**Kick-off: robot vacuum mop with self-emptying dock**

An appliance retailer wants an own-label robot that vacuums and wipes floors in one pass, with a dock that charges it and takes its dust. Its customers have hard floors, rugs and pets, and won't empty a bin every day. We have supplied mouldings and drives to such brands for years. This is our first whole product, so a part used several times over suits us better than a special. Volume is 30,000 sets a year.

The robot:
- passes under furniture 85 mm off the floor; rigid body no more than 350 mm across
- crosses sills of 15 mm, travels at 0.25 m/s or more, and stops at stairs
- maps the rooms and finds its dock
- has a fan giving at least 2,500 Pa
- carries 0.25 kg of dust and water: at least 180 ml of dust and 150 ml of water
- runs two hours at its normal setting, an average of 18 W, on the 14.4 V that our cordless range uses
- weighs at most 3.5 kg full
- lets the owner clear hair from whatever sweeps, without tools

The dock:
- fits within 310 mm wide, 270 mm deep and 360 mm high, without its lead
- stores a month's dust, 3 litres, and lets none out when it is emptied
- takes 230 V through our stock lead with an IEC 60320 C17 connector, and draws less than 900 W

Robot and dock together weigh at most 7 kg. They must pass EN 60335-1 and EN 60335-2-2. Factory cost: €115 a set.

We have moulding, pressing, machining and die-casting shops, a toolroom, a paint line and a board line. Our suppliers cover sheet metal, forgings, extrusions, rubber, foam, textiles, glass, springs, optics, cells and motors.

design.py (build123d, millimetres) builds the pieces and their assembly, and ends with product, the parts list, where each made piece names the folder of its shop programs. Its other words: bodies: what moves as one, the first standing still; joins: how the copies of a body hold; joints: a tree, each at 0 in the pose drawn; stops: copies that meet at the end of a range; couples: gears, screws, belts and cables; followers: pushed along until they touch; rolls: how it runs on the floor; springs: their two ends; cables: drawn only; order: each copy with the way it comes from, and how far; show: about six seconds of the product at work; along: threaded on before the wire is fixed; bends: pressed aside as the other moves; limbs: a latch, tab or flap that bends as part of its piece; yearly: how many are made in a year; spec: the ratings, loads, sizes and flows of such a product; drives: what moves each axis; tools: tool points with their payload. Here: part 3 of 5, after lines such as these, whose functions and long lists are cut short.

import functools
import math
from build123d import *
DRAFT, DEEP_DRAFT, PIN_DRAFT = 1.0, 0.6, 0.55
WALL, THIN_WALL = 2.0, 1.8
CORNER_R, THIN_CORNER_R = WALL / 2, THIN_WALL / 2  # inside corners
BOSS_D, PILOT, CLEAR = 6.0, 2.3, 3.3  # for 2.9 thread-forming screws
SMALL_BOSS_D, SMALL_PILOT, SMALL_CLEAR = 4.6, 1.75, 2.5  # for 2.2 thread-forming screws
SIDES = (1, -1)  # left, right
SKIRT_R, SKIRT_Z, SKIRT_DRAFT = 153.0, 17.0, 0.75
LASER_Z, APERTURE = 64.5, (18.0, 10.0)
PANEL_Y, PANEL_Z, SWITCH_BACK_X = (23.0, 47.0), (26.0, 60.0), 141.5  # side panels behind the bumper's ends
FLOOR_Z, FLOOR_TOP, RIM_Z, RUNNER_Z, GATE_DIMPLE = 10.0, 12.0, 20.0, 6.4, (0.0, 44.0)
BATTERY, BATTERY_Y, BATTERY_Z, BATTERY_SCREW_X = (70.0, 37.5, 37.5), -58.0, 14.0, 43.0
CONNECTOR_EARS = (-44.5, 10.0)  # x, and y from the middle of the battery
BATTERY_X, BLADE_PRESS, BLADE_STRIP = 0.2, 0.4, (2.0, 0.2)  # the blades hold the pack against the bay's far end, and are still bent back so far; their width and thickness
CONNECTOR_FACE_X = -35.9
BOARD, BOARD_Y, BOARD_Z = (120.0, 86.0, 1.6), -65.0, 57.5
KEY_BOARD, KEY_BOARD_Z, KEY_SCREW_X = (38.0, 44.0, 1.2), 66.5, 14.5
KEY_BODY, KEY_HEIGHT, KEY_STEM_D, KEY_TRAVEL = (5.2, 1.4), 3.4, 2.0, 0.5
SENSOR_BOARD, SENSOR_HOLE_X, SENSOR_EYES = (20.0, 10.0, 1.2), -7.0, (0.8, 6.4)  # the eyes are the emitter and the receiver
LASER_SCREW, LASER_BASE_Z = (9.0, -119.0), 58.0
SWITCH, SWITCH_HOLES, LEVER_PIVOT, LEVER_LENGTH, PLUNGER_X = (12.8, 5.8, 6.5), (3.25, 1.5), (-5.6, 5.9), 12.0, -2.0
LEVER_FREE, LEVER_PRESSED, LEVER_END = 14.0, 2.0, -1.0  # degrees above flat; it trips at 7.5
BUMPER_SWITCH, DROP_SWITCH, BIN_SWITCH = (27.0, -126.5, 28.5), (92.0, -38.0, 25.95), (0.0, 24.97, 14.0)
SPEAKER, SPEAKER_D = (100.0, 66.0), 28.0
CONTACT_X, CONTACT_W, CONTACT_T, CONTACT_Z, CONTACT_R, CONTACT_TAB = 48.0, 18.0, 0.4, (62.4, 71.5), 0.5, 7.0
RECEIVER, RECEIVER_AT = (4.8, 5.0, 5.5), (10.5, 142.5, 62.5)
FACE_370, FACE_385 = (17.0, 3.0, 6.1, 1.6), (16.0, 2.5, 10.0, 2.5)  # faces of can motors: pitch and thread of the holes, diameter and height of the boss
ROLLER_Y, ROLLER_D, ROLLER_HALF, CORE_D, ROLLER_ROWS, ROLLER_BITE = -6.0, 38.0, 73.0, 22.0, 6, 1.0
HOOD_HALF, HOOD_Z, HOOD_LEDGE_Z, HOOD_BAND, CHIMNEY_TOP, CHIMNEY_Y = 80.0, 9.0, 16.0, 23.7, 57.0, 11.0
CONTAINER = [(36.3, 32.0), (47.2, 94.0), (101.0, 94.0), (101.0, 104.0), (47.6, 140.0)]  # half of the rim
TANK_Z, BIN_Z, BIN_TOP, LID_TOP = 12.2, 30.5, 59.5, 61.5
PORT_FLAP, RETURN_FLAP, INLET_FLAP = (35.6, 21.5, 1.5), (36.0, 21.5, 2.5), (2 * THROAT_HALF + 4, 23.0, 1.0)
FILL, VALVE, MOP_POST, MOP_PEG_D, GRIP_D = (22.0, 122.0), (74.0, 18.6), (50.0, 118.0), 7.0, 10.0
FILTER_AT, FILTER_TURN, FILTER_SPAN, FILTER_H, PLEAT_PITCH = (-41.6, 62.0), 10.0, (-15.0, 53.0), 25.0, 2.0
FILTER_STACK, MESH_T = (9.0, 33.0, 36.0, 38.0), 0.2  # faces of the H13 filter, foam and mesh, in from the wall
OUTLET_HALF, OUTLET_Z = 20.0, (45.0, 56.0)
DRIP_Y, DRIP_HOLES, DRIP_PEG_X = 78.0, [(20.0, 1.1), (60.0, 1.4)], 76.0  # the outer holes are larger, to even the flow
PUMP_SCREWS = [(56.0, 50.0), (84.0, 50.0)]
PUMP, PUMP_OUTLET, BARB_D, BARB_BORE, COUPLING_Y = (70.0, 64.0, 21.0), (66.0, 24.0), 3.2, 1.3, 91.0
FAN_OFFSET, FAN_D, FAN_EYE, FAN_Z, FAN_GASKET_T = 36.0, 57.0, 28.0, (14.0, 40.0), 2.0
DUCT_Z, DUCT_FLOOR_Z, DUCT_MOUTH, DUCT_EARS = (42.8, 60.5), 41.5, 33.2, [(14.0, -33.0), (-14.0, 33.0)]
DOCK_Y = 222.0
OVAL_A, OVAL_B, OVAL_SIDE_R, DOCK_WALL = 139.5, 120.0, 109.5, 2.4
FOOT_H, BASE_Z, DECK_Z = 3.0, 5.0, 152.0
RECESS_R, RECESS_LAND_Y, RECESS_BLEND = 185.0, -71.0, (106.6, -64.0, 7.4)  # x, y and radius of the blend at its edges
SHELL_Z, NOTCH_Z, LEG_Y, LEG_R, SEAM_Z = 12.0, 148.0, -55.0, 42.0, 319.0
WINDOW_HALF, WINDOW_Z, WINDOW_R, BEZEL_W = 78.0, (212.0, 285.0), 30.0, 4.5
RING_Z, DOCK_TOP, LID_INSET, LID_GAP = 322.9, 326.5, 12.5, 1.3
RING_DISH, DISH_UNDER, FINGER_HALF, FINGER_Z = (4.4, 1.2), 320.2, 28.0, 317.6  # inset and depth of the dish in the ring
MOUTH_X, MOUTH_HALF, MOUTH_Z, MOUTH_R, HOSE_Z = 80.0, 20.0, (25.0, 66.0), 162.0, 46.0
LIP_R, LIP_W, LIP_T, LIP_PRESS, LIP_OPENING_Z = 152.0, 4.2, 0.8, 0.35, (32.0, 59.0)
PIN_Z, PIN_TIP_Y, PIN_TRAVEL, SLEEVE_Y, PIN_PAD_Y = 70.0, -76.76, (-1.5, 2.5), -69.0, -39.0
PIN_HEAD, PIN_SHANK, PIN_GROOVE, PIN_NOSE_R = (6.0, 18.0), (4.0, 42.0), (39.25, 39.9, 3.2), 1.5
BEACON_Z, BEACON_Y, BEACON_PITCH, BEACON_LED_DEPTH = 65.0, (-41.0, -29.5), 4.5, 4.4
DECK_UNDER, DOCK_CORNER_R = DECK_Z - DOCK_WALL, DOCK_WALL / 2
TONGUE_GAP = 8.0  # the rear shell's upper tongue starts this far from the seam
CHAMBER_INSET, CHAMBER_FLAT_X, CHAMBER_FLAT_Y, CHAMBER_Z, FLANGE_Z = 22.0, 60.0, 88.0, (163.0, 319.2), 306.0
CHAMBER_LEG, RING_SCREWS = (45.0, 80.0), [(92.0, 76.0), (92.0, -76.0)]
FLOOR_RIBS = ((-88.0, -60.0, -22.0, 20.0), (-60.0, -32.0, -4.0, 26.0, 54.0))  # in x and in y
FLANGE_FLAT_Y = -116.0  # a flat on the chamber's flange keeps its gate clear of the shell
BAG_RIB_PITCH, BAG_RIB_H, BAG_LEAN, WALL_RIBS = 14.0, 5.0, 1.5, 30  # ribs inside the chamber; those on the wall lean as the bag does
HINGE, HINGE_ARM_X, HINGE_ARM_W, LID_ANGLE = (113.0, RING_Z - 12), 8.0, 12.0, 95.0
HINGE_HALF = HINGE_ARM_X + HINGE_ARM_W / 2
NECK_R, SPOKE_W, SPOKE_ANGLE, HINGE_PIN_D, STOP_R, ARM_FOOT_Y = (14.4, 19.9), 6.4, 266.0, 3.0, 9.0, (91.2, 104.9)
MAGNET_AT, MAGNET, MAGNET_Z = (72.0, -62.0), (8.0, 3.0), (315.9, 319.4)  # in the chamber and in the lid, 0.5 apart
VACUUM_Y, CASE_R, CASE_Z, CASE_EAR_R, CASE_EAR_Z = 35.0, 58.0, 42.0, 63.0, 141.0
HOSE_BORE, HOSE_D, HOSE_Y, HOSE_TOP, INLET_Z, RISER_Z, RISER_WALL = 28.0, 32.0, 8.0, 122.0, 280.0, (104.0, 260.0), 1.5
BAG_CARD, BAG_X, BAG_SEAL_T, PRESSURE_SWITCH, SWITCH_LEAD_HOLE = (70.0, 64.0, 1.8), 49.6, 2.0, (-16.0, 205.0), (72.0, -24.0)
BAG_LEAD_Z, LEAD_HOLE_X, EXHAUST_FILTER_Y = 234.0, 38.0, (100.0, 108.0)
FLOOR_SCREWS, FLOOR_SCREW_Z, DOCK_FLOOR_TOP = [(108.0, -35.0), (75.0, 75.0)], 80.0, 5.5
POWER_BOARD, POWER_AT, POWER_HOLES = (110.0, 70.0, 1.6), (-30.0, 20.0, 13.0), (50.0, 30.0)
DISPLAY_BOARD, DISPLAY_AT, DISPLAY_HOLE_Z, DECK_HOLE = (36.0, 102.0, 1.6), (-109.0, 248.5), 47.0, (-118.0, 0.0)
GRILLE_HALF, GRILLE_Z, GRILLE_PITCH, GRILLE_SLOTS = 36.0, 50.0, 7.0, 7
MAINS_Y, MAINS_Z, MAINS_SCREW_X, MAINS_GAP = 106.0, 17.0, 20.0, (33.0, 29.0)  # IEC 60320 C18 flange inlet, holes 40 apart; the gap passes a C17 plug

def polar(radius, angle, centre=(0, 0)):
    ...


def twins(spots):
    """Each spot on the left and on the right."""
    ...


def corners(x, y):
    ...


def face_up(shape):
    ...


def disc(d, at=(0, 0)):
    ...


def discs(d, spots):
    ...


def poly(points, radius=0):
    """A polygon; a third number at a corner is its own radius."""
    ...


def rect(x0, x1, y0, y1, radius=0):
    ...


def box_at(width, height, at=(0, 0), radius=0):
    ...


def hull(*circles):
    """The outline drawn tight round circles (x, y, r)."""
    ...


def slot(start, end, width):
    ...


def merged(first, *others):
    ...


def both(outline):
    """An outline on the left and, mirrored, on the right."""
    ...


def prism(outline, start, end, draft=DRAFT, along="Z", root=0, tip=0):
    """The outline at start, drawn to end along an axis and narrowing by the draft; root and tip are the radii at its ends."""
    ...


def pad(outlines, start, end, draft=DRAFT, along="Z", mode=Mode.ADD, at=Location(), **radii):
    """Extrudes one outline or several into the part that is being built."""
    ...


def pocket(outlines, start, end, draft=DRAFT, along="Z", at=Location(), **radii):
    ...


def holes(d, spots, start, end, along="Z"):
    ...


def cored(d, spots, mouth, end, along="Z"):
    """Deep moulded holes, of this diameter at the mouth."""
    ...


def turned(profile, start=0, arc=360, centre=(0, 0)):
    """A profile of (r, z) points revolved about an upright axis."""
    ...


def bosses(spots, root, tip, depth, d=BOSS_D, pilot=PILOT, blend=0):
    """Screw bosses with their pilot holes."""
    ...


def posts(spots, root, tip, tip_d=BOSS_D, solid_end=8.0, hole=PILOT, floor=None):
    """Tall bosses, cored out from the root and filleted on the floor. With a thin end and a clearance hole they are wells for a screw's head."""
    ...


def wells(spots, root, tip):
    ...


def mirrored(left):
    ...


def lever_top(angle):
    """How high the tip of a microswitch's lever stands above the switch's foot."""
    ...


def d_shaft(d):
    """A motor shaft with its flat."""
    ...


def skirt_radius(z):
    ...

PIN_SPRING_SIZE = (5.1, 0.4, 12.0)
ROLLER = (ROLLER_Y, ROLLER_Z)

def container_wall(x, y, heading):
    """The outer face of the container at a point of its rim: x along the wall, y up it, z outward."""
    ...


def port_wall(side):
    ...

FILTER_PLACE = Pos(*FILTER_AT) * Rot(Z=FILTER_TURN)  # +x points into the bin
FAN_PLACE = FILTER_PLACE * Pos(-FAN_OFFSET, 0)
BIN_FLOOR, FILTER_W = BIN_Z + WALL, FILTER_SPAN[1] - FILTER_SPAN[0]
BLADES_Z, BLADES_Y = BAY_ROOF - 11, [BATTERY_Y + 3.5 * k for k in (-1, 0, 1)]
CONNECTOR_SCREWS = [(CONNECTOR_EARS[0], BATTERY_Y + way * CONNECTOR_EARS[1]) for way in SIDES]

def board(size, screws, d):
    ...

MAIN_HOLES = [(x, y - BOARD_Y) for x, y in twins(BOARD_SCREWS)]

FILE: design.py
KEY_HOLES, SENSOR_HOLES, DISPLAY_HOLES = twins([(KEY_SCREW_X, 0)]), [(SENSOR_HOLE_X, 0)], [(0, way * DISPLAY_HOLE_Z) for way in SIDES]


def make_main_board():
    return board(BOARD, MAIN_HOLES, 3.2)


def make_key_board():
    return board(KEY_BOARD, KEY_HOLES, 2.4)


def make_infrared_sensor_board():
    return board(SENSOR_BOARD, SENSOR_HOLES, 2.4)


def make_power_board():
    return board(POWER_BOARD, corners(*POWER_HOLES), 3.2)


def make_display_board():
    return board(DISPLAY_BOARD, DISPLAY_HOLES, 3.2)


# ======== Dock ========
OVAL_FRONT_R = ((OVAL_A - OVAL_SIDE_R) ** 2 + OVAL_B**2 - OVAL_SIDE_R**2) / (2 * (OVAL_B - OVAL_SIDE_R))
BERTH = (0, -DOCK_Y)  # where the robot's centre lies


def oval(inset=0):
    """The tower's plan, four tangent arcs."""
    a, b, side_x = OVAL_A - inset, OVAL_B - inset, OVAL_A - OVAL_SIDE_R
    x, y = polar(OVAL_SIDE_R - inset, math.degrees(math.atan2(OVAL_FRONT_R - OVAL_B, side_x)), (side_x, 0))
    arcs = [((x, -y), (a, 0), (x, y)), ((x, y), (0, b), (-x, y)), ((-x, y), (-a, 0), (-x, -y)), ((-x, -y), (0, -b), (x, -y))]
    return face_up(Face(Wire([Edge.make_three_point_arc(*arc) for arc in arcs])))


def berth(radius, draft=DEEP_DRAFT):
    """A drum about the docked robot, of this radius under the deck."""
    return Pos(*BERTH) * turned([(0, 0), (radius - DECK_Z * math.tan(math.radians(draft)), 0), (radius, DECK_Z), (0, DECK_Z)], -90)


def recess():
    """The hollow that the robot backs into; its ceiling rises a little toward the front."""
    ceiling = prism(poly([(-200, 0), (-30, 0), (-30, DECK_UNDER - 0.5), (-200, DECK_UNDER + 1.2)]), -116, 116, 0, "X")
    x, y, r = RECESS_BLEND
    edges = both(face_up(poly([(x, y), polar(16, -124, (x, y)), polar(20, -83, (x, y)), polar(16, -42, (x, y))]) - disc(2 * r, (x, y))))
    blends = [Solid.extrude(edge, (0, 2, DECK_Z)) for edge in edges]  # they lean with the draft of both walls
    drum = (berth(RECESS_R) & ceiling).solid()
    drum = drum.fillet(DOCK_CORNER_R, drum.faces().sort_by(Axis.Z)[-1].edges().sort_by(Axis.Y)[-1:])
    return drum.fuse(*(tool & ceiling for tool in (prism(rect(-120, 120, -200, RECESS_LAND_Y - 1), 0, DECK_Z, 0), *blends))).clean()


def base_room():
    """The hollow under the deck, behind the wall of the recess."""
    front = berth(RECESS_R + DOCK_WALL) + prism(rect(-135, 135, -200, RECESS_LAND_Y + 4), DECK_Z, 0, DEEP_DRAFT)
    room = (prism(oval(2.7 + DOCK_WALL), BASE_Z, DECK_UNDER, DEEP_DRAFT) - front).solid()
    upright = [edge for edge in room.edges() if BASE_Z + 1 < edge.center().Z < DECK_UNDER - 1 and edge.center().Y < RECESS_LAND_Y + 6]
    return room.fillet(DOCK_CORNER_R, [*upright, *room.faces().sort_by(Axis.Z)[-1].edges()])


PIN_SPOTS = twins([(CONTACT_X, PIN_Z)])
MOUTH_SPOTS = twins([(MOUTH_X, HOSE_Z)])
CASE_EARS = [polar(CASE_EAR_R, angle, (0, VACUUM_Y)) for angle in (30, 150, 210, 330)]
PIN_SEAT_Y = PIN_TIP_Y + PIN_HEAD[1] + PIN_SPRING_SIZE[2]  # floor of the sleeve's bore


BEACON_SPOTS = [(k * BEACON_PITCH, BEACON_Z) for k in (-1, 0, 1)]


def beacon_wedge(grow=0):
    front, back = BEACON_Y
    plan = poly([(12.6 + grow, front), (7.4 + grow, back), (-7.4 - grow, back), (-12.6 - grow, front)])
    return prism(plan, 0, DECK_Z, 0) & prism(box_at(30, 6.2 + 2 * grow, (0, BEACON_Z)), front, back, DEEP_DRAFT, "Y")


def recess_bores():
    return [*(prism(outline, -80, -44, 0, "Y") for outline in discs(HOSE_BORE + 1, MOUTH_SPOTS)),
            *(prism(outline, -80, PIN_TIP_Y + PIN_HEAD[1] + PIN_TRAVEL[1], 0.5, "Y") for outline in discs(PIN_HEAD[0] + 0.7, PIN_SPOTS)),  # the head stops on this step
            *(prism(outline, -80, PIN_SEAT_Y, 0.5, "Y") for outline in discs(PIN_SPRING_SIZE[0] + 0.8, PIN_SPOTS)),
            *(prism(outline, -80, PIN_PAD_Y + 1, 0, "Y") for outline in discs(PIN_SHANK[0] + 0.25, PIN_SPOTS)),
            beacon_wedge(0.02)]


def grille():
    return [box_at(GRILLE_HALF / 2 - 2, 3.6, (GRILLE_HALF * column / 4, GRILLE_Z + k * GRILLE_PITCH), 1) for k in range(GRILLE_SLOTS) for column in (-3, -1, 1, 3)]


def grille_outline(grow=0):
    return rect(-GRILLE_HALF - 5 - grow, GRILLE_HALF + 5 + grow, GRILLE_Z - 5 - grow, GRILLE_Z + (GRILLE_SLOTS - 1) * GRILLE_PITCH + 5 + grow, 6 + grow)


def base_vents():
    """The exhaust, and the gap for the mains plug."""
    return [prism(outline, 105, 180, 0, "Y") for outline in (grille_outline(-3.4), rect(-MAINS_GAP[0] / 2 - 0.2, MAINS_GAP[0] / 2 + 0.2, 0, MAINS_GAP[1], 2))]


def make_dock_base():
    with BuildPart() as p:
        pad(oval(2.7), BASE_Z, DECK_Z, DEEP_DRAFT, tip=DOCK_WALL - 0.4)
        add(base_room(), mode=Mode.SUBTRACT)
        pad([rect(x - 4.6, x + 4.6, PIN_PAD_Y - 8, PIN_PAD_Y + 0.85) for x, _ in PIN_SPOTS], DECK_UNDER, PIN_Z - 5, DEEP_DRAFT, root=CORNER_R)  # seats for the pins' clips
        add(recess(), mode=Mode.SUBTRACT)
        add([prism(sleeve, PIN_PAD_Y, SLEEVE_Y, DEEP_DRAFT, "Y") & berth(RECESS_R + 1) for sleeve in discs(9.4, PIN_SPOTS)])
        fillet(p.edges(Select.NEW), CORNER_R)
        # Under the deck
        posts(twins(FLOOR_SCREWS), DECK_Z, FLOOR_SCREW_Z, 6.6, floor=DECK_UNDER)
        bosses(CASE_EARS, DECK_UNDER, CASE_EAR_Z, 11, blend=CORNER_R)
        holes(CLEAR, corners(*CHAMBER_LEG), DECK_UNDER - 2, DECK_Z)
        holes(44, [(0, VACUUM_Y)], DECK_UNDER, DECK_Z)
        holes(HOSE_D + 2, [(MOUTH_X, HOSE_Y)], DECK_UNDER, DECK_Z)
        holes(10, [DECK_HOLE, SWITCH_LEAD_HOLE], DECK_UNDER, DECK_Z)
        add(recess_bores() + base_vents(), mode=Mode.SUBTRACT)
    return p.part


def beacon_slits():
    front, lens_y = BEACON_Y[0], BEACON_Y[1] - BEACON_LED_DEPTH
    slits = [poly([(-0.7, lens_y), (-0.8, front), (0.8, front), (0.7, lens_y)]), *both(poly([(BEACON_PITCH, lens_y), (BEACON_PITCH - 0.1, front), (11, front), (BEACON_PITCH + 1.4, lens_y)]))]
    return [prism(slit, 0, DECK_Z, 0) & prism(box_at(30, 2.6, (0, BEACON_Z)), front, lens_y, DEEP_DRAFT, "Y") for slit in slits]


def make_beacon_shade():
    """A narrow slit for the middle beam; each side beam is cut off at the dock's axis and flares outward."""
    with BuildPart() as p:
        add(beacon_wedge())
        cored(3.12, BEACON_SPOTS, BEACON_Y[1], BEACON_Y[1] - BEACON_LED_DEPTH, "Y")
        add(beacon_slits(), mode=Mode.SUBTRACT)
    return p.part


def dock_half(way):
    """Front (-1) or rear (1) half of the white wall, with lap joints at the seams and under the ring."""
    half, (x, y) = rect(-150, 150, 0, way * 130), CHAMBER_LEG
    with BuildPart() as p:
        # Two tabs that are clamped between the deck and the chamber's legs
        pad(both(rect(x - 6, x + 6, DECK_Z - 3, DECK_Z + DOCK_WALL + 45 * math.tan(math.radians(DEEP_DRAFT)))), way * (y + 45), way * (y - 6), DEEP_DRAFT, "Y")
        pad(oval(1), DECK_Z, SEAM_Z, 0, mode=Mode.INTERSECT)
        pad((oval() - oval(DOCK_WALL)) & half, SHELL_Z, SEAM_Z, 0)
        pad((oval(1.3) - oval(DOCK_WALL)) & half, SEAM_Z, SEAM_Z + 1.6, 0)
        if way < 0:
            pad(list(((oval(1.3) - oval(DOCK_WALL)) & rect(-150, 150, 0, 3)).faces()), SHELL_Z, SEAM_Z, 0)
        else:
            pocket(oval(1.2) & rect(-150, 150, 0, 3.2), SHELL_Z, SEAM_Z, 0)
            pocket(rect(-150, 150, 0, TONGUE_GAP), SEAM_Z, SEAM_Z + 2, 0)
        add(tab_holes(way), mode=Mode.SUBTRACT)
    return p.part


def tab_holes(way):
    return [prism(outline, -40, DECK_Z + 4, 0) for outline in discs(CLEAR, twins([(CHAMBER_LEG[0], way * CHAMBER_LEG[1])]))]

def window_outline(grow=0):
    return rect(-WINDOW_HALF - grow, WINDOW_HALF + grow, WINDOW_Z[0] - grow, WINDOW_Z[1] + grow, WINDOW_R + grow)


DISPLAY_SCREWS = [(0, DISPLAY_AT[1] + way * DISPLAY_HOLE_Z) for way in SIDES]


def make_dock_front_shell():
    with BuildPart() as p:
        add(dock_half(-1))
        pocket(poly([(-130, 0), (5, 0), (5, SHELL_Z), (LEG_Y, SHELL_Z, LEG_R), (LEG_Y, NOTCH_Z), (-130, NOTCH_Z)]), -150, 150, 0, "X")
        pocket(window_outline(BEZEL_W - 0.9), -130, -80, 0, "Y")
        pad(discs(BOSS_D + 0.3, DISPLAY_SCREWS), 1.5 - OVAL_B, DISPLAY_AT[0], DRAFT, "Y")
        cored(PILOT, DISPLAY_SCREWS, DISPLAY_AT[0], DISPLAY_AT[0] - 9, "Y")
    return p.part


def make_dock_rear_shell():
    with BuildPart() as p:
        add(dock_half(1))
        pocket([grille_outline(), rect(-MAINS_GAP[0] / 2, MAINS_GAP[0] / 2, 0, MAINS_GAP[1], 2)], 100, 130, 0, "Y")  # exhaust and mains inlet
    return p.part


def front_skin(outline, outer, inner):
    """What an outline cuts from the front of the tower between two insets."""
    drum = Pos(0, OVAL_FRONT_R - OVAL_B) * turned([(OVAL_FRONT_R - outer, 0), (OVAL_FRONT_R - outer, SEAM_Z), (OVAL_FRONT_R - inner, SEAM_Z), (OVAL_FRONT_R - inner, 0)], 180, 180)
    return drum & prism(outline, -OVAL_B - 2, -60, DEEP_DRAFT, "Y")


def make_window_bezel():
    with BuildPart() as p:
        add(front_skin(window_outline(BEZEL_W), -1.1, 0))
        add(front_skin(window_outline(BEZEL_W - 1), -0.5, 3.0))
        add(front_skin(window_outline(0.1), -2, 1.6), mode=Mode.SUBTRACT)
        pocket(window_outline(-2.5), -130, -80, 0, "Y")
    return p.part


def make_dock_window():
    with BuildPart() as p:
        add(front_skin(window_outline(), -0.4, 1.6))
    return p.part


def make_vent_grille():
    """Covers the exhaust at the rear."""
    with BuildPart() as p:
        add(front_skin(grille_outline(2), -1.2, 0))
        add(front_skin(grille_outline(-0.1), -0.5, 1.2))
        pocket(grille(), -130, -80, 0, "Y")
    return p.part


def finger_scoop(wall=0):
    """The hollow in the front of the ring, under the lid's edge."""
    r, floor, top = OVAL_FRONT_R - RING_DISH[0] - 0.3 + 0.7 * wall, FINGER_Z - wall, RING_Z - wall
    trough = Pos(0, OVAL_FRONT_R - OVAL_B) * turned([(r, top), (r - 4.4, floor, 2 + wall), (r - 15, floor), (r - 15, top)], 250, 40)
    half = FINGER_HALF + wall / 2
    return trough & prism(poly([(half, top), (half - 5, floor - 0.5), (5 - half, floor - 0.5), (-half, top)]), -130, -80, 0, "Y")


def make_top_ring():
    under, (dish_inset, dish_depth) = RING_Z - WALL, RING_DISH
    with BuildPart() as p:
        pad(oval(), SEAM_Z, under, 0)
        pad(oval(), under, RING_Z, 55)
        pocket(oval(1.2), SEAM_Z, under - 0.1, 0)
        pad(oval(dish_inset - 1), under, DISH_UNDER, 55)
        add(finger_scoop(WALL))
        pocket(oval(dish_inset), RING_Z, RING_Z - dish_depth, 62)
        pad(oval(14.5), RING_Z - dish_depth, RING_Z, 0)  # the lid's seat
        add(finger_scoop(), mode=Mode.SUBTRACT)
        pocket(merged(oval(16.5), rect(-HINGE_HALF - 0.6, HINGE_HALF + 0.6, 95, HINGE[0] - 7.3)), FLANGE_Z, RING_Z, 0)
        bosses(twins(RING_SCREWS), under, FLANGE_Z, 13.6)
    return p.part


def ribs(region, xs, ys, width=1.6):
    """A grid of ribs within a region."""
    strips = [rect(x - width / 2, x + width / 2, -150, 150) for x in xs] + [rect(-150, 150, y - width / 2, y + width / 2) for y in ys]
    return [face_up(face) for strip in strips for face in (strip & region).faces()]


def make_dock_lid():
    """A finger in the ring's scoop lifts its front edge against the magnets, with 7 N."""
    with BuildPart() as p:
        pad(oval(LID_INSET + 1.8), RING_Z + LID_GAP, RING_Z, 0)
        pocket(rect(3 - FINGER_HALF, FINGER_HALF - 3, -OVAL_B, 21 - OVAL_B) - oval(LID_INSET + 6), RING_Z, RING_Z + LID_GAP, 0)
        pad(oval(LID_INSET), RING_Z + LID_GAP, RING_Z + LID_GAP + 0.7, 0)
        pad(oval(LID_INSET), RING_Z + LID_GAP + 0.7, DOCK_TOP, 62)
        # Ribs against the suction, the magnet's cup and the seats of the hinge arms
        pad(ribs(chamber_outline(7.5), (-76, -48, -20, 8, 34), (-60, -32, -4, 24, 52)), RING_Z, RING_Z - 4.6)
        pad(disc(MAGNET[0] + 3.2, MAGNET_AT), RING_Z, MAGNET_Z[1])
        holes(MAGNET[0] + 0.1, [MAGNET_AT], MAGNET_Z[1], MAGNET_Z[1] + MAGNET[1])
        pocket(both(rect(HINGE_ARM_X - HINGE_ARM_W / 2 - 0.1, HINGE_HALF + 0.1, ARM_FOOT_Y[0] - 0.1, OVAL_B)), RING_Z, RING_Z + 0.6, 0)
    return p.part


def make_hinge_arm():
    """A swan neck: the lid swings clear of the ring about a hidden pin until the spoke meets a second pin."""
    (y, z), (inner, outer) = HINGE, NECK_R
    elbow = polar(outer - SPOKE_W / 2 - 0.1, SPOKE_ANGLE, HINGE)
    foot = poly([(ARM_FOOT_Y[0], RING_Z - 2.4), (y - inner, RING_Z - 2.4), (ARM_FOOT_Y[1], RING_Z), (ARM_FOOT_Y[1], RING_Z + 0.6), (ARM_FOOT_Y[0], RING_Z + 0.6)])

    def neck(inset, start, top):
        return face_up((disc(2 * (outer - inset), HINGE) - disc(2 * (inner + inset), HINGE)) & poly([HINGE, polar(30, start, HINGE), (y - 30, z - 30), (y - 30, top), (y, top)]))

    with BuildPart() as p:
        for way in SIDES:
            end = way * HINGE_ARM_W / 2
            pad([neck(0, SPOKE_ANGLE, RING_Z), slot(HINGE, elbow, SPOKE_W), foot], 0, end, 0.7, "X")
            pocket([neck(THIN_WALL, SPOKE_ANGLE - 2, RING_Z - 1.6), slot(polar(4.8, SPOKE_ANGLE, HINGE), elbow, SPOKE_W - 2 * THIN_WALL)], end, way * 1.5, DRAFT, "X")
            pocket(disc(HINGE_PIN_D + 0.34, HINGE), end, 0, 0.7, "X")
    return p.part


HINGE_PINS = [HINGE, polar(STOP_R, SPOKE_ANGLE - LID_ANGLE - math.degrees(math.asin((SPOKE_W + HINGE_PIN_D) / 2 / STOP_R)), HINGE)]


def chamber_outline(inset=0):
    flat_x, flat_y = CHAMBER_FLAT_X - inset, CHAMBER_FLAT_Y - inset
    outline = face_up(merged(oval(CHAMBER_INSET + inset), rect(0, 100, 0, 100)) & rect(-150, flat_x, -150, flat_y))
    rear_left = outline.vertices().group_by(Axis.Y)[-1].sort_by(Axis.X)[0]
    return face_up(outline.fillet_2d(20 - inset, [*outline.vertices().group_by(Axis.X)[-1], rear_left]))


def chamber_bores():
    """The inlet, the pressure switch's port, a hole for the bag switch's leads (sealed with hot-melt), and the holes of the hinge pins."""
    in_wall = [disc(26.1, (HOSE_Y, INLET_Z)), disc(4.1, PRESSURE_SWITCH), disc(3, (HOSE_Y, BAG_LEAD_Z))]
    return [*(prism(outline, CHAMBER_FLAT_X - 5, 200, 0, "X") for outline in in_wall), *(prism(outline, -HINGE_HALF - 4, 200, 0, "X") for outline in discs(HINGE_PIN_D - 0.04, HINGE_PINS))]


def floor_ribs():
    """A grid under the chamber's floor: a slab, less its cells and the room for the suction ring."""
    root, tip = CHAMBER_Z[0], DECK_Z + 4.4
    xs, ys = (-125, *FLOOR_RIBS[0], 70), (-110, *FLOOR_RIBS[1], 100)
    cells = [rect(x0 + 0.8, x1 - 0.8, y0 + 0.8, y1 - 0.8, 1.2) for x0, x1 in zip(xs, xs[1:]) for y0, y1 in zip(ys, ys[1:])]
    grid = prism(chamber_outline(6), root + 1, tip) - [prism(cell, tip, root + 0.02, tip=THIN_CORNER_R) for cell in cells]
    return grid - prism(disc(62, (0, VACUUM_Y)), tip, root + 1, 0)


def bag_ribs():
    """They hold the bag off floor and wall, so that it breathes all over; between them the air runs to the edge of the coarse filter."""
    floor = CHAMBER_Z[0] + 2.2
    lanes = ribs(chamber_outline(13) - disc(104, (0, VACUUM_Y)), [BAG_RIB_PITCH * k + 3 for k in range(-7, 4)], ())
    spans = [lane.bounding_box() for lane in lanes if lane.area > 25]
    found = [prism(rect(box.min.X, box.max.X, box.min.Y, box.max.Y), floor, floor + BAG_RIB_H, root=THIN_CORNER_R) for box in spans]
    foot, rise = chamber_outline(4.7).outer_wire(), FLANGE_Z - floor
    for k in range(WALL_RIBS):
        at, along = foot @ (k / WALL_RIBS), foot % (k / WALL_RIBS)
        if at.X < BAG_X - 5:
            place = Plane((at.X, at.Y, floor), x_dir=along * math.copysign(1, at.cross(along).Z), z_dir=(0, 0, 1)).location  # its +y looks inward
            found.append(place * Solid.extrude(poly([(-1.7, -0.4), (1.7, -0.4), (0.5, 2.8), (-0.5, 2.8)]), (0, -rise * math.tan(math.radians(BAG_LEAN)), rise)))
    return found


def make_bag_chamber():
    z0, z1 = CHAMBER_Z
    parting = FLANGE_Z - 1

    def knuckles(front):
        return [rect(x - 1.7, x + 1.7, front, HINGE[0] + 3.2) for x in (-HINGE_HALF - 2, 0, HINGE_HALF + 2)]

    def wall(end, stiffeners, tip=0):
        """The chamber's outside, below or above the flange."""
        with BuildPart() as half:
            pad(chamber_outline(), parting, end, tip=tip)
            for outlines, reach, draft in stiffeners:
                pad(outlines, parting, reach, draft)
                fillet(half.edges(Select.NEW).filter_by(lambda edge: edge.bounding_box().size.Z > 8), CORNER_R)
        return half.part

    # Three knuckles carry both hinge pins into the wall; ribs stiffen the flat wall and the floor against 18 kPa
    wall_ribs = [box_at(13, 3.4, (CHAMBER_FLAT_X + 2.5, y)) for y in (-30, 42)]
    lower = wall(z0, [(wall_ribs, z0 + 40, PIN_DRAFT), (knuckles(CHAMBER_FLAT_Y - 1.5), FLANGE_Z - 26, DEEP_DRAFT)], CORNER_R + WALL)
    upper = wall(z1, [(knuckles(CHAMBER_FLAT_Y - 1.5), RING_Z - 5.6, DEEP_DRAFT)])
    with BuildPart() as p:
        add([lower, upper])
        pad(discs(7.2, corners(*CHAMBER_LEG)), z0 + WALL, DECK_Z + DOCK_WALL, DEEP_DRAFT)
        fillet(p.edges(Select.LAST).filter_by(lambda edge: z0 - 0.1 < edge.center().Z and edge.length < 25 and edge.bounding_box().max.Z < z0 + WALL), THIN_CORNER_R)
        hinge_gap = [rect(-HINGE_HALF - 2, HINGE_HALF + 2, CHAMBER_FLAT_Y - 5, OVAL_B), rect(-40, 40, HINGE[0] + 2, OVAL_B)]
        gate_flat = rect(-40, 40, -OVAL_B, FLANGE_FLAT_Y)
        pad(face_up(oval(DOCK_WALL + 0.3) - [*hinge_gap, gate_flat]), FLANGE_Z - WALL, FLANGE_Z, 0)
        fillet(p.edges(Select.NEW).filter_by(Plane.XY), THIN_CORNER_R)
        pad(knuckles(CHAMBER_FLAT_Y + 3), parting, DISH_UNDER - 0.1, DEEP_DRAFT)
        pocket(chamber_outline(WALL), z1, z0 + 2.2, tip=DOCK_CORNER_R)
        add(floor_ribs())
        pad(disc(64, (0, VACUUM_Y)), z0, DECK_Z + 2.6, root=THIN_CORNER_R)
        pocket(disc(60, (0, VACUUM_Y)), DECK_Z + 2.6, z0, tip=THIN_CORNER_R)
        pocket([slot((x, VACUUM_Y - half), (x, VACUUM_Y + half), 8) for x, half in twins([(5, 24), (15, 19)])], z0, z0 + 2.2, 0)
        add(bag_ribs())
        pad([Pos(0, VACUUM_Y) * Rot(Z=60 * k) * rect(45.2, 47, -3, 3) for k in range(6)], z0 + 2.2, z0 + 5.2, 0)  # lugs round the coarse filter
        cored(PILOT, corners(*CHAMBER_LEG), DECK_Z + DOCK_WALL, z0 + 0.8)
        holes(CLEAR, twins(RING_SCREWS), FLANGE_Z - WALL, FLANGE_Z)
        pad(disc(MAGNET[0] + 3.6, MAGNET_AT), FLANGE_Z, MAGNET_Z[0] + MAGNET[1], root=CORNER_R)
        pocket(disc(MAGNET[0], MAGNET_AT), FLANGE_Z - WALL, MAGNET_Z[0] - THIN_WALL)
        holes(MAGNET[0] + 0.1, [MAGNET_AT], MAGNET_Z[0], MAGNET_Z[0] + MAGNET[1])
        add(chamber_bores(), mode=Mode.SUBTRACT)
    return p.part


# On the inside of the flat wall, about the inlet: x along the wall, y up it, z into the chamber
BAG_WALL = Pos(CHAMBER_FLAT_X - WALL, HOSE_Y, CHAMBER_Z[1]) * Rot(Y=DRAFT) * Pos(0, 0, INLET_Z - CHAMBER_Z[1]) * Plane((0, 0, 0), x_dir=(0, -1, 0), z_dir=(-1, 0, 0)).location
CARD_GAP = 1.4  # the seal is squeezed to this
BAG_SWITCH_Y = -BAG_CARD[1] / 2 - lever_top(LEVER_PRESSED)
HOLDER_TOP, HOLDER_LIP_Z = BAG_CARD[1] / 2 - 4, CARD_GAP + BAG_CARD[2]


def holder_outline(grow, top):
    """Room for the bag's card, and a bay for the switch under it."""
    half, foot, bay = BAG_CARD[0] / 2 + 0.3 + grow, -BAG_CARD[1] / 2 - grow, SWITCH[0] / 2 + 0.1 + grow
    side = [(half, top), (half, foot, 1 + grow), (bay, foot), (bay, BAG_SWITCH_Y - grow)]
    return poly(side + [(-x, *rest) for x, *rest in side[::-1]])


def card_slot():
    half = BAG_CARD[0] / 2 + 0.2
    lead_in = poly([(HOLDER_TOP, HOLDER_LIP_Z), (HOLDER_TOP, HOLDER_LIP_Z + 0.8), (HOLDER_TOP - 8, HOLDER_LIP_Z)])
    return [prism(holder_outline(0, HOLDER_TOP + 1), 0, HOLDER_LIP_Z, DEEP_DRAFT), prism(lead_in, -half, half, 0, "X")]


def make_bag_holder():
    """The bag's card slides down behind its two lips, which press the seal on the wall, and lands on the switch in the bay below."""
    half, foot, bay, top, face = BAG_CARD[0] / 2 + 0.2, -BAG_CARD[1] / 2, SWITCH[0] / 2 + 0.1, HOLDER_TOP, HOLDER_LIP_Z + 1.6
    with BuildPart() as p:
        pad(face_up(holder_outline(5, top) & rect(-50, 50, BAG_SWITCH_Y - 1.6, top)), 0, 1.6, 0)
        pad(holder_outline(1.6, top), 0, face, DEEP_DRAFT)
        add(card_slot(), mode=Mode.SUBTRACT)
        pocket(merged(poly([(half, top), (half - 4, top - 5), (half - 4, foot), (4 - half, foot), (4 - half, top - 5), (-half, top)]), rect(-bay, bay, BAG_SWITCH_Y, 0)), HOLDER_LIP_Z, face, 0)
        pocket(rect(-2, 2, BAG_SWITCH_Y - 2, BAG_SWITCH_Y + 0.5), face, 1.6)  # for the leads
    return p.part


def make_lid_seal():
    with BuildPart() as p:
        pad(chamber_outline(-2) - chamber_outline(4.2), 0, 5, 0)
    return p.part


def make_chamber_gasket():
    with BuildPart() as p:
        pad(disc(70) - disc(54), 0, 4, 0)
    return p.part


def make_coarse_filter():
    with BuildPart() as p:
        pad(disc(90), 0, 5, 0)
    return p.part


def elbow_bores():
    """About the riser's axis, with the branch toward -x."""
    slope = prism(poly([(-40, INLET_Z - 90), (40, INLET_Z - 90), (40, INLET_Z - 14), (-6, INLET_Z + 13, 4), (-40, INLET_Z + 13)]), -20, 20, 0, "Y")
    socket = prism(disc(HOSE_BORE + 1.2), RISER_Z[1] - 60, RISER_Z[1], PIN_DRAFT)
    bore = (prism(disc(HOSE_BORE - 3), RISER_Z[1], INLET_Z + 14, DEEP_DRAFT) & slope).solid()
    bore = bore.fillet(THIN_CORNER_R, bore.edges().filter_by(lambda edge: edge.bounding_box().min.Z > RISER_Z[1] + 1))
    return [socket + bore, prism(disc(23.4, (0, INLET_Z)), -70, -4, DEEP_DRAFT, "X")]


def make_inlet_elbow():
    crown = poly([(-40, INLET_Z - 90), (40, INLET_Z - 90), (40, INLET_Z - 11.7), (-5.5, INLET_Z + 15), (-40, INLET_Z + 15)])
    with BuildPart() as p:
        pad(disc(HOSE_BORE), RISER_Z[1], INLET_Z + 16, 0)
        add(prism(crown, 0, 20, DRAFT, "Y") + prism(crown, 0, -20, DRAFT, "Y"), mode=Mode.INTERSECT)
        pad(disc(HOSE_BORE + 3.4), RISER_Z[1] - 12, RISER_Z[1] + 1.8, 0)
        pad(disc(26, (0, INLET_Z)), -3, CHAMBER_FLAT_X - MOUTH_X - 2.3, 0, "X")
        add(Pos(CHAMBER_FLAT_X - MOUTH_X, 0, INLET_Z) * Rot(Y=90) * turned([(12, 0), (16, 0.2), (16, 1.8), (13.05, 2, THIN_CORNER_R), (12.95, 3.6), (12, 3.6)]))  # flange
        add(elbow_bores(), mode=Mode.SUBTRACT)
    return p.part


def make_riser_pipe():
    """Reaches down through the deck, to where a hand fits the hose in the open base."""
    with BuildPart() as p:
        pad(disc(HOSE_BORE) - disc(HOSE_BORE - 2 * RISER_WALL), *RISER_Z, 0)
    return p.part


def mouth_outline(inset=0):
    return rect(MOUTH_X - MOUTH_HALF + inset, MOUTH_X + MOUTH_HALF - inset, MOUTH_Z[0] + inset, MOUTH_Z[1] - inset, 8 - inset / 2)


def make_suction_mouth():
    room = (prism(mouth_outline(2.2), -100, -44, DEEP_DRAFT, "Y") & berth(RECESS_R - WALL)).solid()
    room = room.fillet(CORNER_R, room.faces().sort_by(Axis.Y)[-1].edges())
    with BuildPart() as p:
        pad(mouth_outline(), -44, -100, DEEP_DRAFT, "Y")
        add(berth(RECESS_R), mode=Mode.INTERSECT)
        add(berth(MOUTH_R, 0), mode=Mode.SUBTRACT)
        add(room, mode=Mode.SUBTRACT)
        add(prism(disc(HOSE_BORE + 0.9, (MOUTH_X, HOSE_Z)), -68, -30, PIN_DRAFT, "Y") - berth(RECESS_R - 1))  # spigot for the hose
        pocket(disc(HOSE_BORE - 3, (MOUTH_X, HOSE_Z)), -72, -30, DEEP_DRAFT, "Y")
    return p.part


def make_return_mouth():
    return mirrored(make_suction_mouth())


def lip_layers():
    """(outside, opening) of each layer of the concertina, from its face to its back."""
    face = rect(MOUTH_X - MOUTH_HALF + LIP_W, MOUTH_X + MOUTH_HALF - LIP_W, *LIP_OPENING_Z, 4)
    leaf, neck, ridge = (0, mouth_outline(LIP_W)), (LIP_W - LIP_T, mouth_outline(LIP_W)), (0, mouth_outline(LIP_T))
    gap, r, layers = (MOUTH_R - LIP_R - 5 * LIP_T) / 3, LIP_R, []
    for (inset, opening), length in (((0, face), 2 * LIP_T), (neck, gap), (leaf, LIP_T), (ridge, gap), (leaf, LIP_T), (neck, gap), (leaf, LIP_T)):
        layers.append([prism(outline, -115, -60, 0, "Y") & (berth(r + length, 0) - berth(r, 0)) for outline in (mouth_outline(inset), opening)])
        r += length
    return layers


def make_mouth_lip():
    """A rubber concertina. Its face has the slope of the robot's wall; the robot backs into it, and the dock's suction draws it on."""
    with BuildPart() as p:
        add([outside - opening for outside, opening in lip_layers()])
        add(berth(skirt_radius(DECK_Z) - LIP_PRESS, -SKIRT_DRAFT), mode=Mode.SUBTRACT)
    return p.part


def make_return_lip():
    return mirrored(make_mouth_lip())


def make_charging_pin():
    (head_d, head), (shank_d, length), (groove0, groove1, groove_d) = PIN_HEAD, PIN_SHANK, PIN_GROOVE
    with BuildPart() as p:
        add(turned([(0, 0), (head_d / 2, 0, PIN_NOSE_R), (head_d / 2, head), (shank_d / 2, head), (shank_d / 2, groove0), (groove_d / 2, groove0), (groove_d / 2, groove1),
                    (shank_d / 2, groove1), (shank_d / 2, length - 0.3), (shank_d / 2 - 0.3, length), (0, length)]))
    return p.part


def case_inside():
    return prism(disc(2 * CASE_R - 3.8), DECK_UNDER, CASE_Z + WALL)


def make_motor_case():
    """The cup that holds the vacuum motor up against the deck. Its spout leads all the exhaust through a filter to the grille, clear of the board."""
    ears, rear = [(x, y - VACUUM_Y) for x, y in CASE_EARS], OVAL_B - VACUUM_Y
    with BuildPart() as p:
        pad(grille_outline(0.4), 30, rear, DEEP_DRAFT, "Y")
        pad(oval(3.1 + DOCK_WALL), BASE_Z, DECK_UNDER, DEEP_DRAFT, mode=Mode.INTERSECT, at=Pos(0, -VACUUM_Y))
        pad(disc(2 * CASE_R), CASE_EAR_Z - 1, CASE_Z)
        pad(disc(2 * CASE_R), CASE_EAR_Z - 1, DECK_UNDER - 0.3)
        pad([slot(ear, (ear[0] * 0.8, ear[1] * 0.8), 9) for ear in ears], CASE_EAR_Z - 2.4, CASE_EAR_Z, 0)
        add(case_inside(), mode=Mode.SUBTRACT)
        pocket(grille_outline(-1.7), rear, 30, DEEP_DRAFT, "Y")
        pad(disc(38.4), CASE_Z + WALL, CASE_Z + 14)
        pocket(disc(34.4), CASE_Z + 14, CASE_Z + WALL)
        holes(7, [(LEAD_HOLE_X, 0)], CASE_Z, CASE_Z + WALL)
        holes(CLEAR, ears, CASE_EAR_Z - 2.4, CASE_EAR_Z)
    return p.part


def make_exhaust_filter():
    with BuildPart() as p:
        pad(grille_outline(-1.4), 0, EXHAUST_FILTER_Y[1] - EXHAUST_FILTER_Y[0], 0)
    return p.part


def make_motor_ring():
    with BuildPart() as p:
        add(turned([(24, 143), (50.8, 143), (50.8, 135), (56.3, 135), (56.3, 146), (31, 146), (30, DECK_UNDER + 0.6), (25, DECK_UNDER + 0.6), (24, 146)]))
    return p.part


def make_motor_cushion():
    with BuildPart() as p:
        add(turned([(5, CASE_Z + WALL), (17.4, CASE_Z + WALL), (17.6, 58), (11.6, 58), (11.6, 50), (5, 50)]))
    return p.part


POWER_SCREWS = [(POWER_AT[0] + x, POWER_AT[1] + y) for x, y in corners(*POWER_HOLES)]


MAINS_SCREWS = twins([(MAINS_SCREW_X, MAINS_Z)])


def mains_pilots():
    """A pilot hole in each post, and a pocket that cores it out below."""
    pockets = [slot((x, DOCK_FLOOR_TOP + 2.2), (x, z - 4.4), 3.2) for x, z in MAINS_SCREWS]
    return [prism(outline, 130, MAINS_Y - 11, PIN_DRAFT, "Y") for outline in discs(PILOT + 0.5, MAINS_SCREWS) + pockets]


def make_dock_floor():
    with BuildPart() as p:
        pad(oval(3 + DOCK_WALL), FOOT_H, DOCK_FLOOR_TOP, 0)
        pocket(merged(disc(2 * RECESS_R + 2.8, BERTH), rect(-140, 140, -200, RECESS_LAND_Y + 2.9)), FOOT_H, DOCK_FLOOR_TOP, 0)
        pad([rect(-100, 100, -23, -21.4), rect(-60, 60, 70, 71.6), rect(50, 51.6, -22, 71), rect(-95.6, -94, -22, 55)], DOCK_FLOOR_TOP, DOCK_FLOOR_TOP + 6)
        pad(both(rect(MAINS_SCREW_X - 3.1, MAINS_SCREW_X + 3.1, MAINS_Y - 13, MAINS_Y + 0.12)), DOCK_FLOOR_TOP, MAINS_Z + 3.2, DEEP_DRAFT)  # posts of the mains inlet
        add(mains_pilots(), mode=Mode.SUBTRACT)
        wells(twins(FLOOR_SCREWS), FOOT_H, FLOOR_SCREW_Z)
        bosses(POWER_SCREWS, DOCK_FLOOR_TOP, POWER_AT[2], 8.6)
        pocket([slot((-124, y), (-101, y), 3) for y in range(-15, 40, 6)], FOOT_H, DOCK_FLOOR_TOP, 0)  # air for the return mouth
    return p.part


# ======== Bought parts ========
def tapping_screw(d, length):
    head, height = 1.9 * d, 0.83 * d
    with BuildPart() as p:
        add(turned([(0, -length), (0.1 * d, -length), (d / 2, 0.8 * d - length), (d / 2, 0), (head / 2, 0), (head / 2, 0.55 * height), (0.33 * head, height), (0, height)]))
        pocket([box_at(0.9 * d, 0.22 * d), box_at(0.22 * d, 0.9 * d)], height, 0.45 * height, 0)
    return p.part


def motor_screw(d, head, height):
    with BuildPart() as p:
        add(turned([(0, -4), (0.38 * d, -4), (d / 2, 0.12 * d - 4), (d / 2, 0), (head / 2, 0), (head / 2, 0.45 * height), (0.29 * head, height), (0, height)]))
        pocket([box_at(head / 2, head / 8), box_at(head / 8, head / 2)], height, 0.42 * height, 0)
    return p.part


def dowel(d, length):
    with BuildPart() as p:
        pad(disc(d), 0, length, 0)
        chamfer(p.edges().filter_by(GeomType.CIRCLE), d / 10)
    return p.part


def bush(bore, outer, length):
    with BuildPart() as p:
        pad(disc(outer) - disc(bore), 0, length, 0)
    return p.part


def e_clip(groove, outer):
    with BuildPart() as p:
        pad(disc(outer) - disc(groove) - rect(0, outer, -0.42 * groove, 0.42 * groove), 0, 0.6, 0)
    return p.part


def make_caster_clip():
    with BuildPart() as p:
        add(Solid.revolve(Plane.XZ * disc(0.5, (2.1, 0.25)), 300, Axis.Z))
    return p.part


WHEEL_MOTOR, BRUSH_MOTOR, ROLLER_MOTOR = (24.4, 31.0, 2.0, FACE_370), (32.0, 19.5, 2.0, FACE_370), (28.0, 38.0, 2.3, FACE_385)  # can, length, shaft, face


def motor_holes(size):
    return twins([(size[3][0] / 2, 0)])


def motor_can(size):
    """Face on z = 0, two tags behind."""
    d, length, shaft, (_, thread, boss_d, boss) = size
    with BuildPart() as p:
        pad(disc(d), 0, -length, 0)
        fillet(p.edges().group_by(Axis.Z)[-1], 1)
        pad(disc(boss_d), 0, boss, 0)
        pad([box_at(2, 0.5, (0, way * (d / 2 - 3))) for way in SIDES], -length, -length - 2.4, 0)
        pocket(disc(d - 7), -4, 3.5 - length, 0)
        holes(shaft + 0.06, [(0, 0)], boss, -length)
        holes(thread, motor_holes(size), 0, -3.2)
    return p.part


def motor_rotor(size, encoder=False):
    d, length, shaft, (*_, boss) = size
    with BuildPart() as p:
        pad(disc(shaft), boss + 0.2, -length - 3 * encoder, 0)
        pad(d_shaft(shaft), boss + 0.2, 7.2, 0)
        pad(disc(d - 7.8), -4.3, 3.8 - length, 0)
        if encoder:
            pad(disc(12), -length - 1, -length - 3.4, 0)  # magnet disc
    return p.part


def make_switch_body():
    """Stands on z = 0, with its lever along x. Its contacts and its return spring are inside."""
    x, z = LEVER_PIVOT
    with BuildPart() as p:
        pad(box_at(*SWITCH[:2]), 0, SWITCH[2], 0)
        holes(2, twins([SWITCH_HOLES]), -3, 3, "Y")
        pocket(rect(x - 0.32, x + 0.3, -2.05, 2.05), SWITCH[2], z - 0.05, 0)
        pocket(box_at(1.6, 3, (PLUNGER_X - 0.05, 0)), SWITCH[2], z - 0.58, 0)
    return p.part


def make_switch_lever():
    """Lies flat, with its pivot on the origin and the plunger under it."""
    with BuildPart() as p:
        pad(poly([(-0.15, 0), (0.15, 0), (0.15, 1.1), (LEVER_LENGTH, 1.1), (LEVER_LENGTH, 1.4), (-0.15, 1.4)]), -2, 2, 0, "Y")
        pad(box_at(1, 2.9, (PLUNGER_X - LEVER_PIVOT[0], 0)), 1.1, -0.5, 0)
    return p.part


def make_fan_housing():
    z0, z1 = FAN_Z
    with BuildPart() as p:
        pad(disc(FAN_D), z0, z1, 0)
        pad(rect(-36, 0, 6, 27.5), z0 + 4, z1, 0)
        pocket(disc(FAN_D - 3), z0 + 5.5, z1 - 1.5, 0)
        pocket(rect(-37, 0, 7.5, 26), z0 + 5.5, z1 - 1.5, 0)
        holes(27, [(0, 0)], z1 - 2, z1)
        pad(disc(18), z0 + 5.5, z0 + 14, 0)  # stator
        holes(3.06, [(0, 0)], z0 + 2, z0 + 14)
    return p.part


def impeller(d, eye, z0, z1, blades):
    pad([Rot(Z=360 * k / blades) * Pos(eye / 2, 0) * Rot(Z=48) * rect(0, (d - eye) * 0.58, -0.4, 0.4) for k in range(blades)], z0, z1, 0)


def make_fan_impeller():
    z0, z1 = FAN_Z
    with BuildPart() as p:
        add(turned([(0, z0 + 2.3), (1.5, z0 + 2.3), (1.5, z0 + 14.3), (9.4, z0 + 14.3), (9.4, z0 + 6), (11, z0 + 6), (11, z0 + 14.3), (24, z0 + 14.3), (24, z0 + 15.5), (0, z0 + 17)]))
        impeller(48, 26, z0 + 15, z1 - 2.2, 9)
    return p.part


def make_vacuum_motor():
    with BuildPart() as p:
        add(turned([(0, 50), (12, 50), (12, 60), (33, 62), (35, 66), (35, 106), (52, 110), (52, 141, 2), (50, 143), (18, 143), (18, 141.5), (50, 141.5), (50, 111.5), (33, 108),
                    (33, 104), (19.5, 104), (19.5, 66), (4.03, 66), (4.03, 53), (0, 53)]))
        pad(disc(16), 106, 112, 0)
        pad([box_at(70, 8), box_at(8, 70)], 106, 109, 0)  # bearing bridge
        holes(8.06, [(0, 0)], 104, 113)
        for angle in (45, 135):
            pocket(box_at(14, 16, (0, 94)), -40, 40, 0, "X", at=Rot(Z=angle))  # exhaust windows
    return p.part


def make_vacuum_rotor():
    with BuildPart() as p:
        add(turned([(0, 53.3), (4, 53.3), (4, 66.3), (19, 66.3), (19, 102), (4, 102), (4, 128), (46, 128), (46, 129), (6, 129), (6, 134), (0, 134)]))
        impeller(92, 36, 128.5, 140, 11)
    return p.part


def make_battery_pack():
    """Four 18650 cells and their protection board in a sleeve."""
    length, width, height = BATTERY
    with BuildPart() as p:
        pad(box_at(width, height, (0, height / 2), 9.3), -length / 2, length / 2, 0, "X")
    return p.part


def make_battery_connector():
    end = -BATTERY[0] / 2
    with BuildPart() as p:
        pad(rect(end - 6, CONNECTOR_FACE_X, BLADES_Y[0] - 2, BLADES_Y[-1] + 2), BLADES_Z, BLADES_Z + 8, 0)
        pad(merged(slot(*CONNECTOR_SCREWS, 5.6), rect(CONNECTOR_EARS[0], end - 4, BLADES_Y[0] - 2, BLADES_Y[-1] + 2)), BLADES_Z, BLADES_Z + 1.6, 0)
        holes(SMALL_CLEAR, CONNECTOR_SCREWS, BLADES_Z, BLADES_Z + 1.6)
    return p.part


def make_connector_blade():
    """One of the connector's three sprung blades, in its free shape. It wipes a pad on the pack's end as the pack is pushed in."""
    (width, thickness), crest = BLADE_STRIP, BATTERY_X - BATTERY[0] / 2 + BLADE_PRESS - CONNECTOR_FACE_X
    face = [(thickness, 0.1), (thickness, 0.5), (crest, 7.2), (crest, 7.7), (crest - 0.6, 8.6)]
    with BuildPart() as p:
        pad(poly(face + [(x - thickness, z) for x, z in face[::-1]]), -width / 2, width / 2, 0, "Y")
    return p.part


def make_laser_module():
    with BuildPart() as p:
        pad(rect(-18, 18, -140.5, -124.5, 2), LASER_BASE_Z, LASER_BASE_Z + 11, 0)
        pad(rect(-14, 14, -126, LASER_SCREW[1] + 4, 2), LASER_BASE_Z, LASER_BASE_Z + WALL, 0)
        pad(discs(7, twins([(4.2, LASER_Z - 0.5)])), -140.5, -142.5, 0, "Y")
        holes(CLEAR, twins([LASER_SCREW]), LASER_BASE_Z, LASER_BASE_Z + WALL)
    return p.part


def make_water_pump():
    x, y, z = PUMP
    with BuildPart() as p:
        pad(box_at(18, 18, (x, z), 1), y, y - 19, 0, "Y")
        pad(disc(15.5, (x, z)), y - 19, y - 37, 0, "Y")
        pad(discs(BARB_D, [VALVE, PUMP_OUTLET]), y, y + 5, 0, "Y")
        pad(slot(*PUMP_SCREWS, 7), RIM_Z, RIM_Z + WALL, 0)
        holes(CLEAR, PUMP_SCREWS, RIM_Z, RIM_Z + WALL)
        pad([box_at(2, 0.5, (x + way * 2, y - 16)) for way in SIDES], z + 9, z + 11, 0)
        holes(1.8, [VALVE, PUMP_OUTLET], y + 5, y - 6, "Y")
        pocket(box_at(14, 12, (x, z)), y - 4, y - 8, 0, "Y")
    return p.part


def hose(points, radius, outer, bore):
    """Straight, or with one bend."""
    with BuildPart() as p:
        with BuildLine() as path:
            FilletPolyline(*points, radius=radius) if len(points) > 2 else Line(*points)
        with BuildSketch(Plane(points[0], z_dir=Vector(points[1]) - Vector(points[0]))):
            Circle(outer / 2)
            Circle(bore / 2, mode=Mode.SUBTRACT)
        sweep(path=path.line)
    return p.part


def make_inlet_hose():
    return hose([(VALVE[0], PUMP[1] + 0.3, VALVE[1]), (VALVE[0], COUPLING_Y - WALL, VALVE[1])], 0, 5, 3.1)


def make_outlet_hose():
    x, z = PUMP_OUTLET
    return hose([(x, PUMP[1] + 0.3, z), (x, DRIP_Y, z), (x, DRIP_Y, FLOOR_TOP + 0.2)], 7, 5, 3.1)


def make_riser_hose():
    return hose([(MOUTH_X, -44, HOSE_Z), (MOUTH_X, HOSE_Y, HOSE_Z), (MOUTH_X, HOSE_Y, HOSE_TOP)], 36, HOSE_D, HOSE_BORE - 1)  # stretched over its spigots


def make_hose_clamp():
    with BuildPart() as p:
        pad([disc(HOSE_D + 1.6), *both(rect(3, 3.8, HOSE_D / 2, HOSE_D / 2 + 6))], 0, 8, 0)
        holes(HOSE_D - 0.2, [(0, 0)], 0, 8)
    return p.part


def make_lead_grommet():
    with BuildPart() as p:
        add(turned([(2.1, -1.2), (4.6, -1.2), (4.6, 0), (3.6, 0), (3.6, WALL), (4.2, WALL), (3.4, WALL + 1.4), (2.1, WALL + 1.4)]))
    return p.part


def make_pressure_switch():
    """Its port points down, through the wall that it stands on."""
    with BuildPart() as p:
        pad(disc(20), 0, 10, 0)
        pad(disc(4), 0, -2, 0)
        pad([box_at(2.8, 0.5, (0, way * 3)) for way in SIDES], 10, 14, 0)
        holes(1.5, [(0, 0)], -2, 3)
    return p.part


def make_fine_filter():
    """32 pleats in a frame: 320 cm2 of paper, which pass 7 l/s at 1.2 kPa."""
    depth, count = FILTER_STACK[1] - FILTER_STACK[0], round((FILTER_W - 4) / PLEAT_PITCH)
    folds = [((k - count) * PLEAT_PITCH / 2, 0.3 + (depth - 4.6) * (k % 2)) for k in range(2 * count + 1)]
    with BuildPart() as p:
        pad(box_at(FILTER_W - 0.2, FILTER_H, radius=1) - box_at(FILTER_W - 4.4, FILTER_H - 3), 0, depth, 0)
        pad(poly(folds + [(x, z + 4) for x, z in folds[::-1]]), 1 - FILTER_H / 2, FILTER_H / 2 - 1, 0, "Y")
    return p.part


def make_check_valve():
    """Holds 3 kPa, a head of 300 mm, until the pump draws; its intake reaches down to the tank's floor."""
    with BuildPart() as p:
        add(turned([(0, 5.4), (1.4, 5.4), (1.6, 6), (1.6, 9), (3, 9), (3, 17), (0, 17)]))
        pad(disc(4, (0, 14.5)), 0, VALVE[1] - TANK_Z - WALL - 0.9, 0, "Y")
        holes(1.6, [(0, 0)], 5.4, 15.4)
        holes(2, [(0, 14.5)], 0, 5, "Y")
    return p.part

def make_dust_bag():
    z0, z1 = CHAMBER_Z[0] + 7.2, CHAMBER_Z[1] - 2
    with BuildPart() as p:
        pad(disc(44), CARD_GAP + 1, 8.4, 0, at=BAG_WALL)
        for inset, mode in ((0, Mode.ADD), (0.8, Mode.SUBTRACT)):
            add(prism(chamber_outline(3.8 + inset), z1 - inset, z0 + inset, BAG_LEAN) & prism(rect(-150, BAG_X - inset, -150, 150), z0, z1, 0), mode=mode)
        pad(box_at(*BAG_CARD[:2], radius=4), CARD_GAP, CARD_GAP + BAG_CARD[2], 0, at=BAG_WALL)
        pad(disc(38), CARD_GAP, CARD_GAP - BAG_SEAL_T, 0, at=BAG_WALL)
        pocket(disc(28), -2, 4, 0, at=BAG_WALL)
        pocket(disc(42.4), CARD_GAP + BAG_CARD[2], 11, 0, at=BAG_WALL)
    return p.part


def make_magnet():
    with BuildPart() as p:
        pad(disc(MAGNET[0]), 0, MAGNET[1], 0)
    return p.part


def make_mains_inlet():
    with BuildPart() as p:
        pad(box_at(27.3, 19.6, (0, MAINS_Z), 2), MAINS_Y - 16, MAINS_Y, 0, "Y")
        pad(hull(*((x, MAINS_Z + z, 4.5) for x, z in corners(11, 6.7) + twins([(MAINS_SCREW_X, 0)]))), MAINS_Y, MAINS_Y + 3, 0, "Y")
        holes(CLEAR, MAINS_SCREWS, MAINS_Y, MAINS_Y + 3, "Y")
        pocket(box_at(24, 16, (0, MAINS_Z), 3), MAINS_Y + 3, MAINS_Y - 14, 0, "Y")
        pad(both(box_at(2, 4, (7, MAINS_Z - 2))), MAINS_Y - 20, MAINS_Y - 2, 0, "Y")
    return p.part


def make_power_switch():
    y, z = sum(PANEL_Y) / 2, sum(PANEL_Z) / 2
    with BuildPart() as p:
        pad(box_at(6, 13, (y, z)), SWITCH_BACK_X, 147.5, 0, "X")
        pad(box_at(3, 4, (y, z + 2)), 147.5, 148.5, 0, "X")
    return p.part


def make_dock_receiver():
    with BuildPart() as p:
        pad(box_at(*RECEIVER[:2], radius=0.5), 0, RECEIVER[2], 0)
    return p.part


def make_beacon_led():
    with BuildPart() as p:
        add(turned([(0, 0), (1.9, 0), (1.9, 1), (1.5, 1), (1.5, 5.2, 1.45), (0, 5.2)]))
        pad(box_at(3, 0.5), 0, -4, 0)
    return p.part


def make_key_switch():
    with BuildPart() as p:
        pad(box_at(KEY_BODY[0], KEY_BODY[0]), 0, KEY_BODY[1], 0)
        holes(KEY_STEM_D + 0.08, [(0, 0)], 0.2, KEY_BODY[1])
    return p.part


def make_key_plunger():
    with BuildPart() as p:
        pad(disc(KEY_STEM_D), 0.2 + KEY_TRAVEL, KEY_HEIGHT, 0)
    return p.part


def make_speaker():
    with BuildPart() as p:
        add(turned([(0, 1.5), (12, 0.5), (12, 0), (SPEAKER_D / 2, 0), (SPEAKER_D / 2, 3), (8, 3.4), (8, 5.5), (0, 5.5)]))
    return p.part


def make_foot():
    with BuildPart() as p:
        pad(disc(12), 0, -FOOT_H, 17.5)
    return p.part


# ======== Places ========
DOCK = Pos(0, DOCK_Y)
FROM_BELOW, FACING_REAR, FACING_FRONT = Rot(X=180), Rot(X=-90), Rot(X=90)
ROLLER_CASE = Plane((HOOD_HALF, *ROLLER), x_dir=(0, 1, 0), z_dir=(1, 0, 0)).location
ROLLER_AXIS = Pos(-HOOD_HALF) * ROLLER_CASE
ROLLER_ENDS = [ROLLER_AXIS * Rot(Y=turn) * Pos(0, 0, ROLLER_HALF) for turn in (0, 180)]
DUCT_SEAL = FAN_PLACE * Pos(DUCT_MOUTH, 0, DUCT_Z[0]) * Rot(Y=-DRAFT) * Pos(0, 0, sum(OUTLET_Z) / 2 - DUCT_Z[0]) * Plane.YZ.location
FLAPS = [port_wall(1) * Pos(-1.2, -13.5), port_wall(-1) * Pos(0, -13.5, -WALL - RETURN_FLAP[2]), container_wall(0, CONTAINER[0][1], -90) * Pos(0, -14.5, -WALL - INLET_FLAP[2])]
FILTERS = [FILTER_PLACE * Pos(x, sum(FILTER_SPAN) / 2, BIN_FLOOR + FILTER_H / 2) * Plane.YZ.location for x in FILTER_STACK[:3]]
SWITCHES = [*(Pos(x, BUMPER_SWITCH[1], BUMPER_SWITCH[2] + SWITCH[1] / 2) * FACING_FRONT * Rot(Z=0 if x > 0 else 180) for x, _ in twins([BUMPER_SWITCH[:2]])),
            *(Pos(x, y, DROP_SWITCH[2]) * Rot(Z=90) for x, y in twins([DROP_SWITCH[:2]]))]
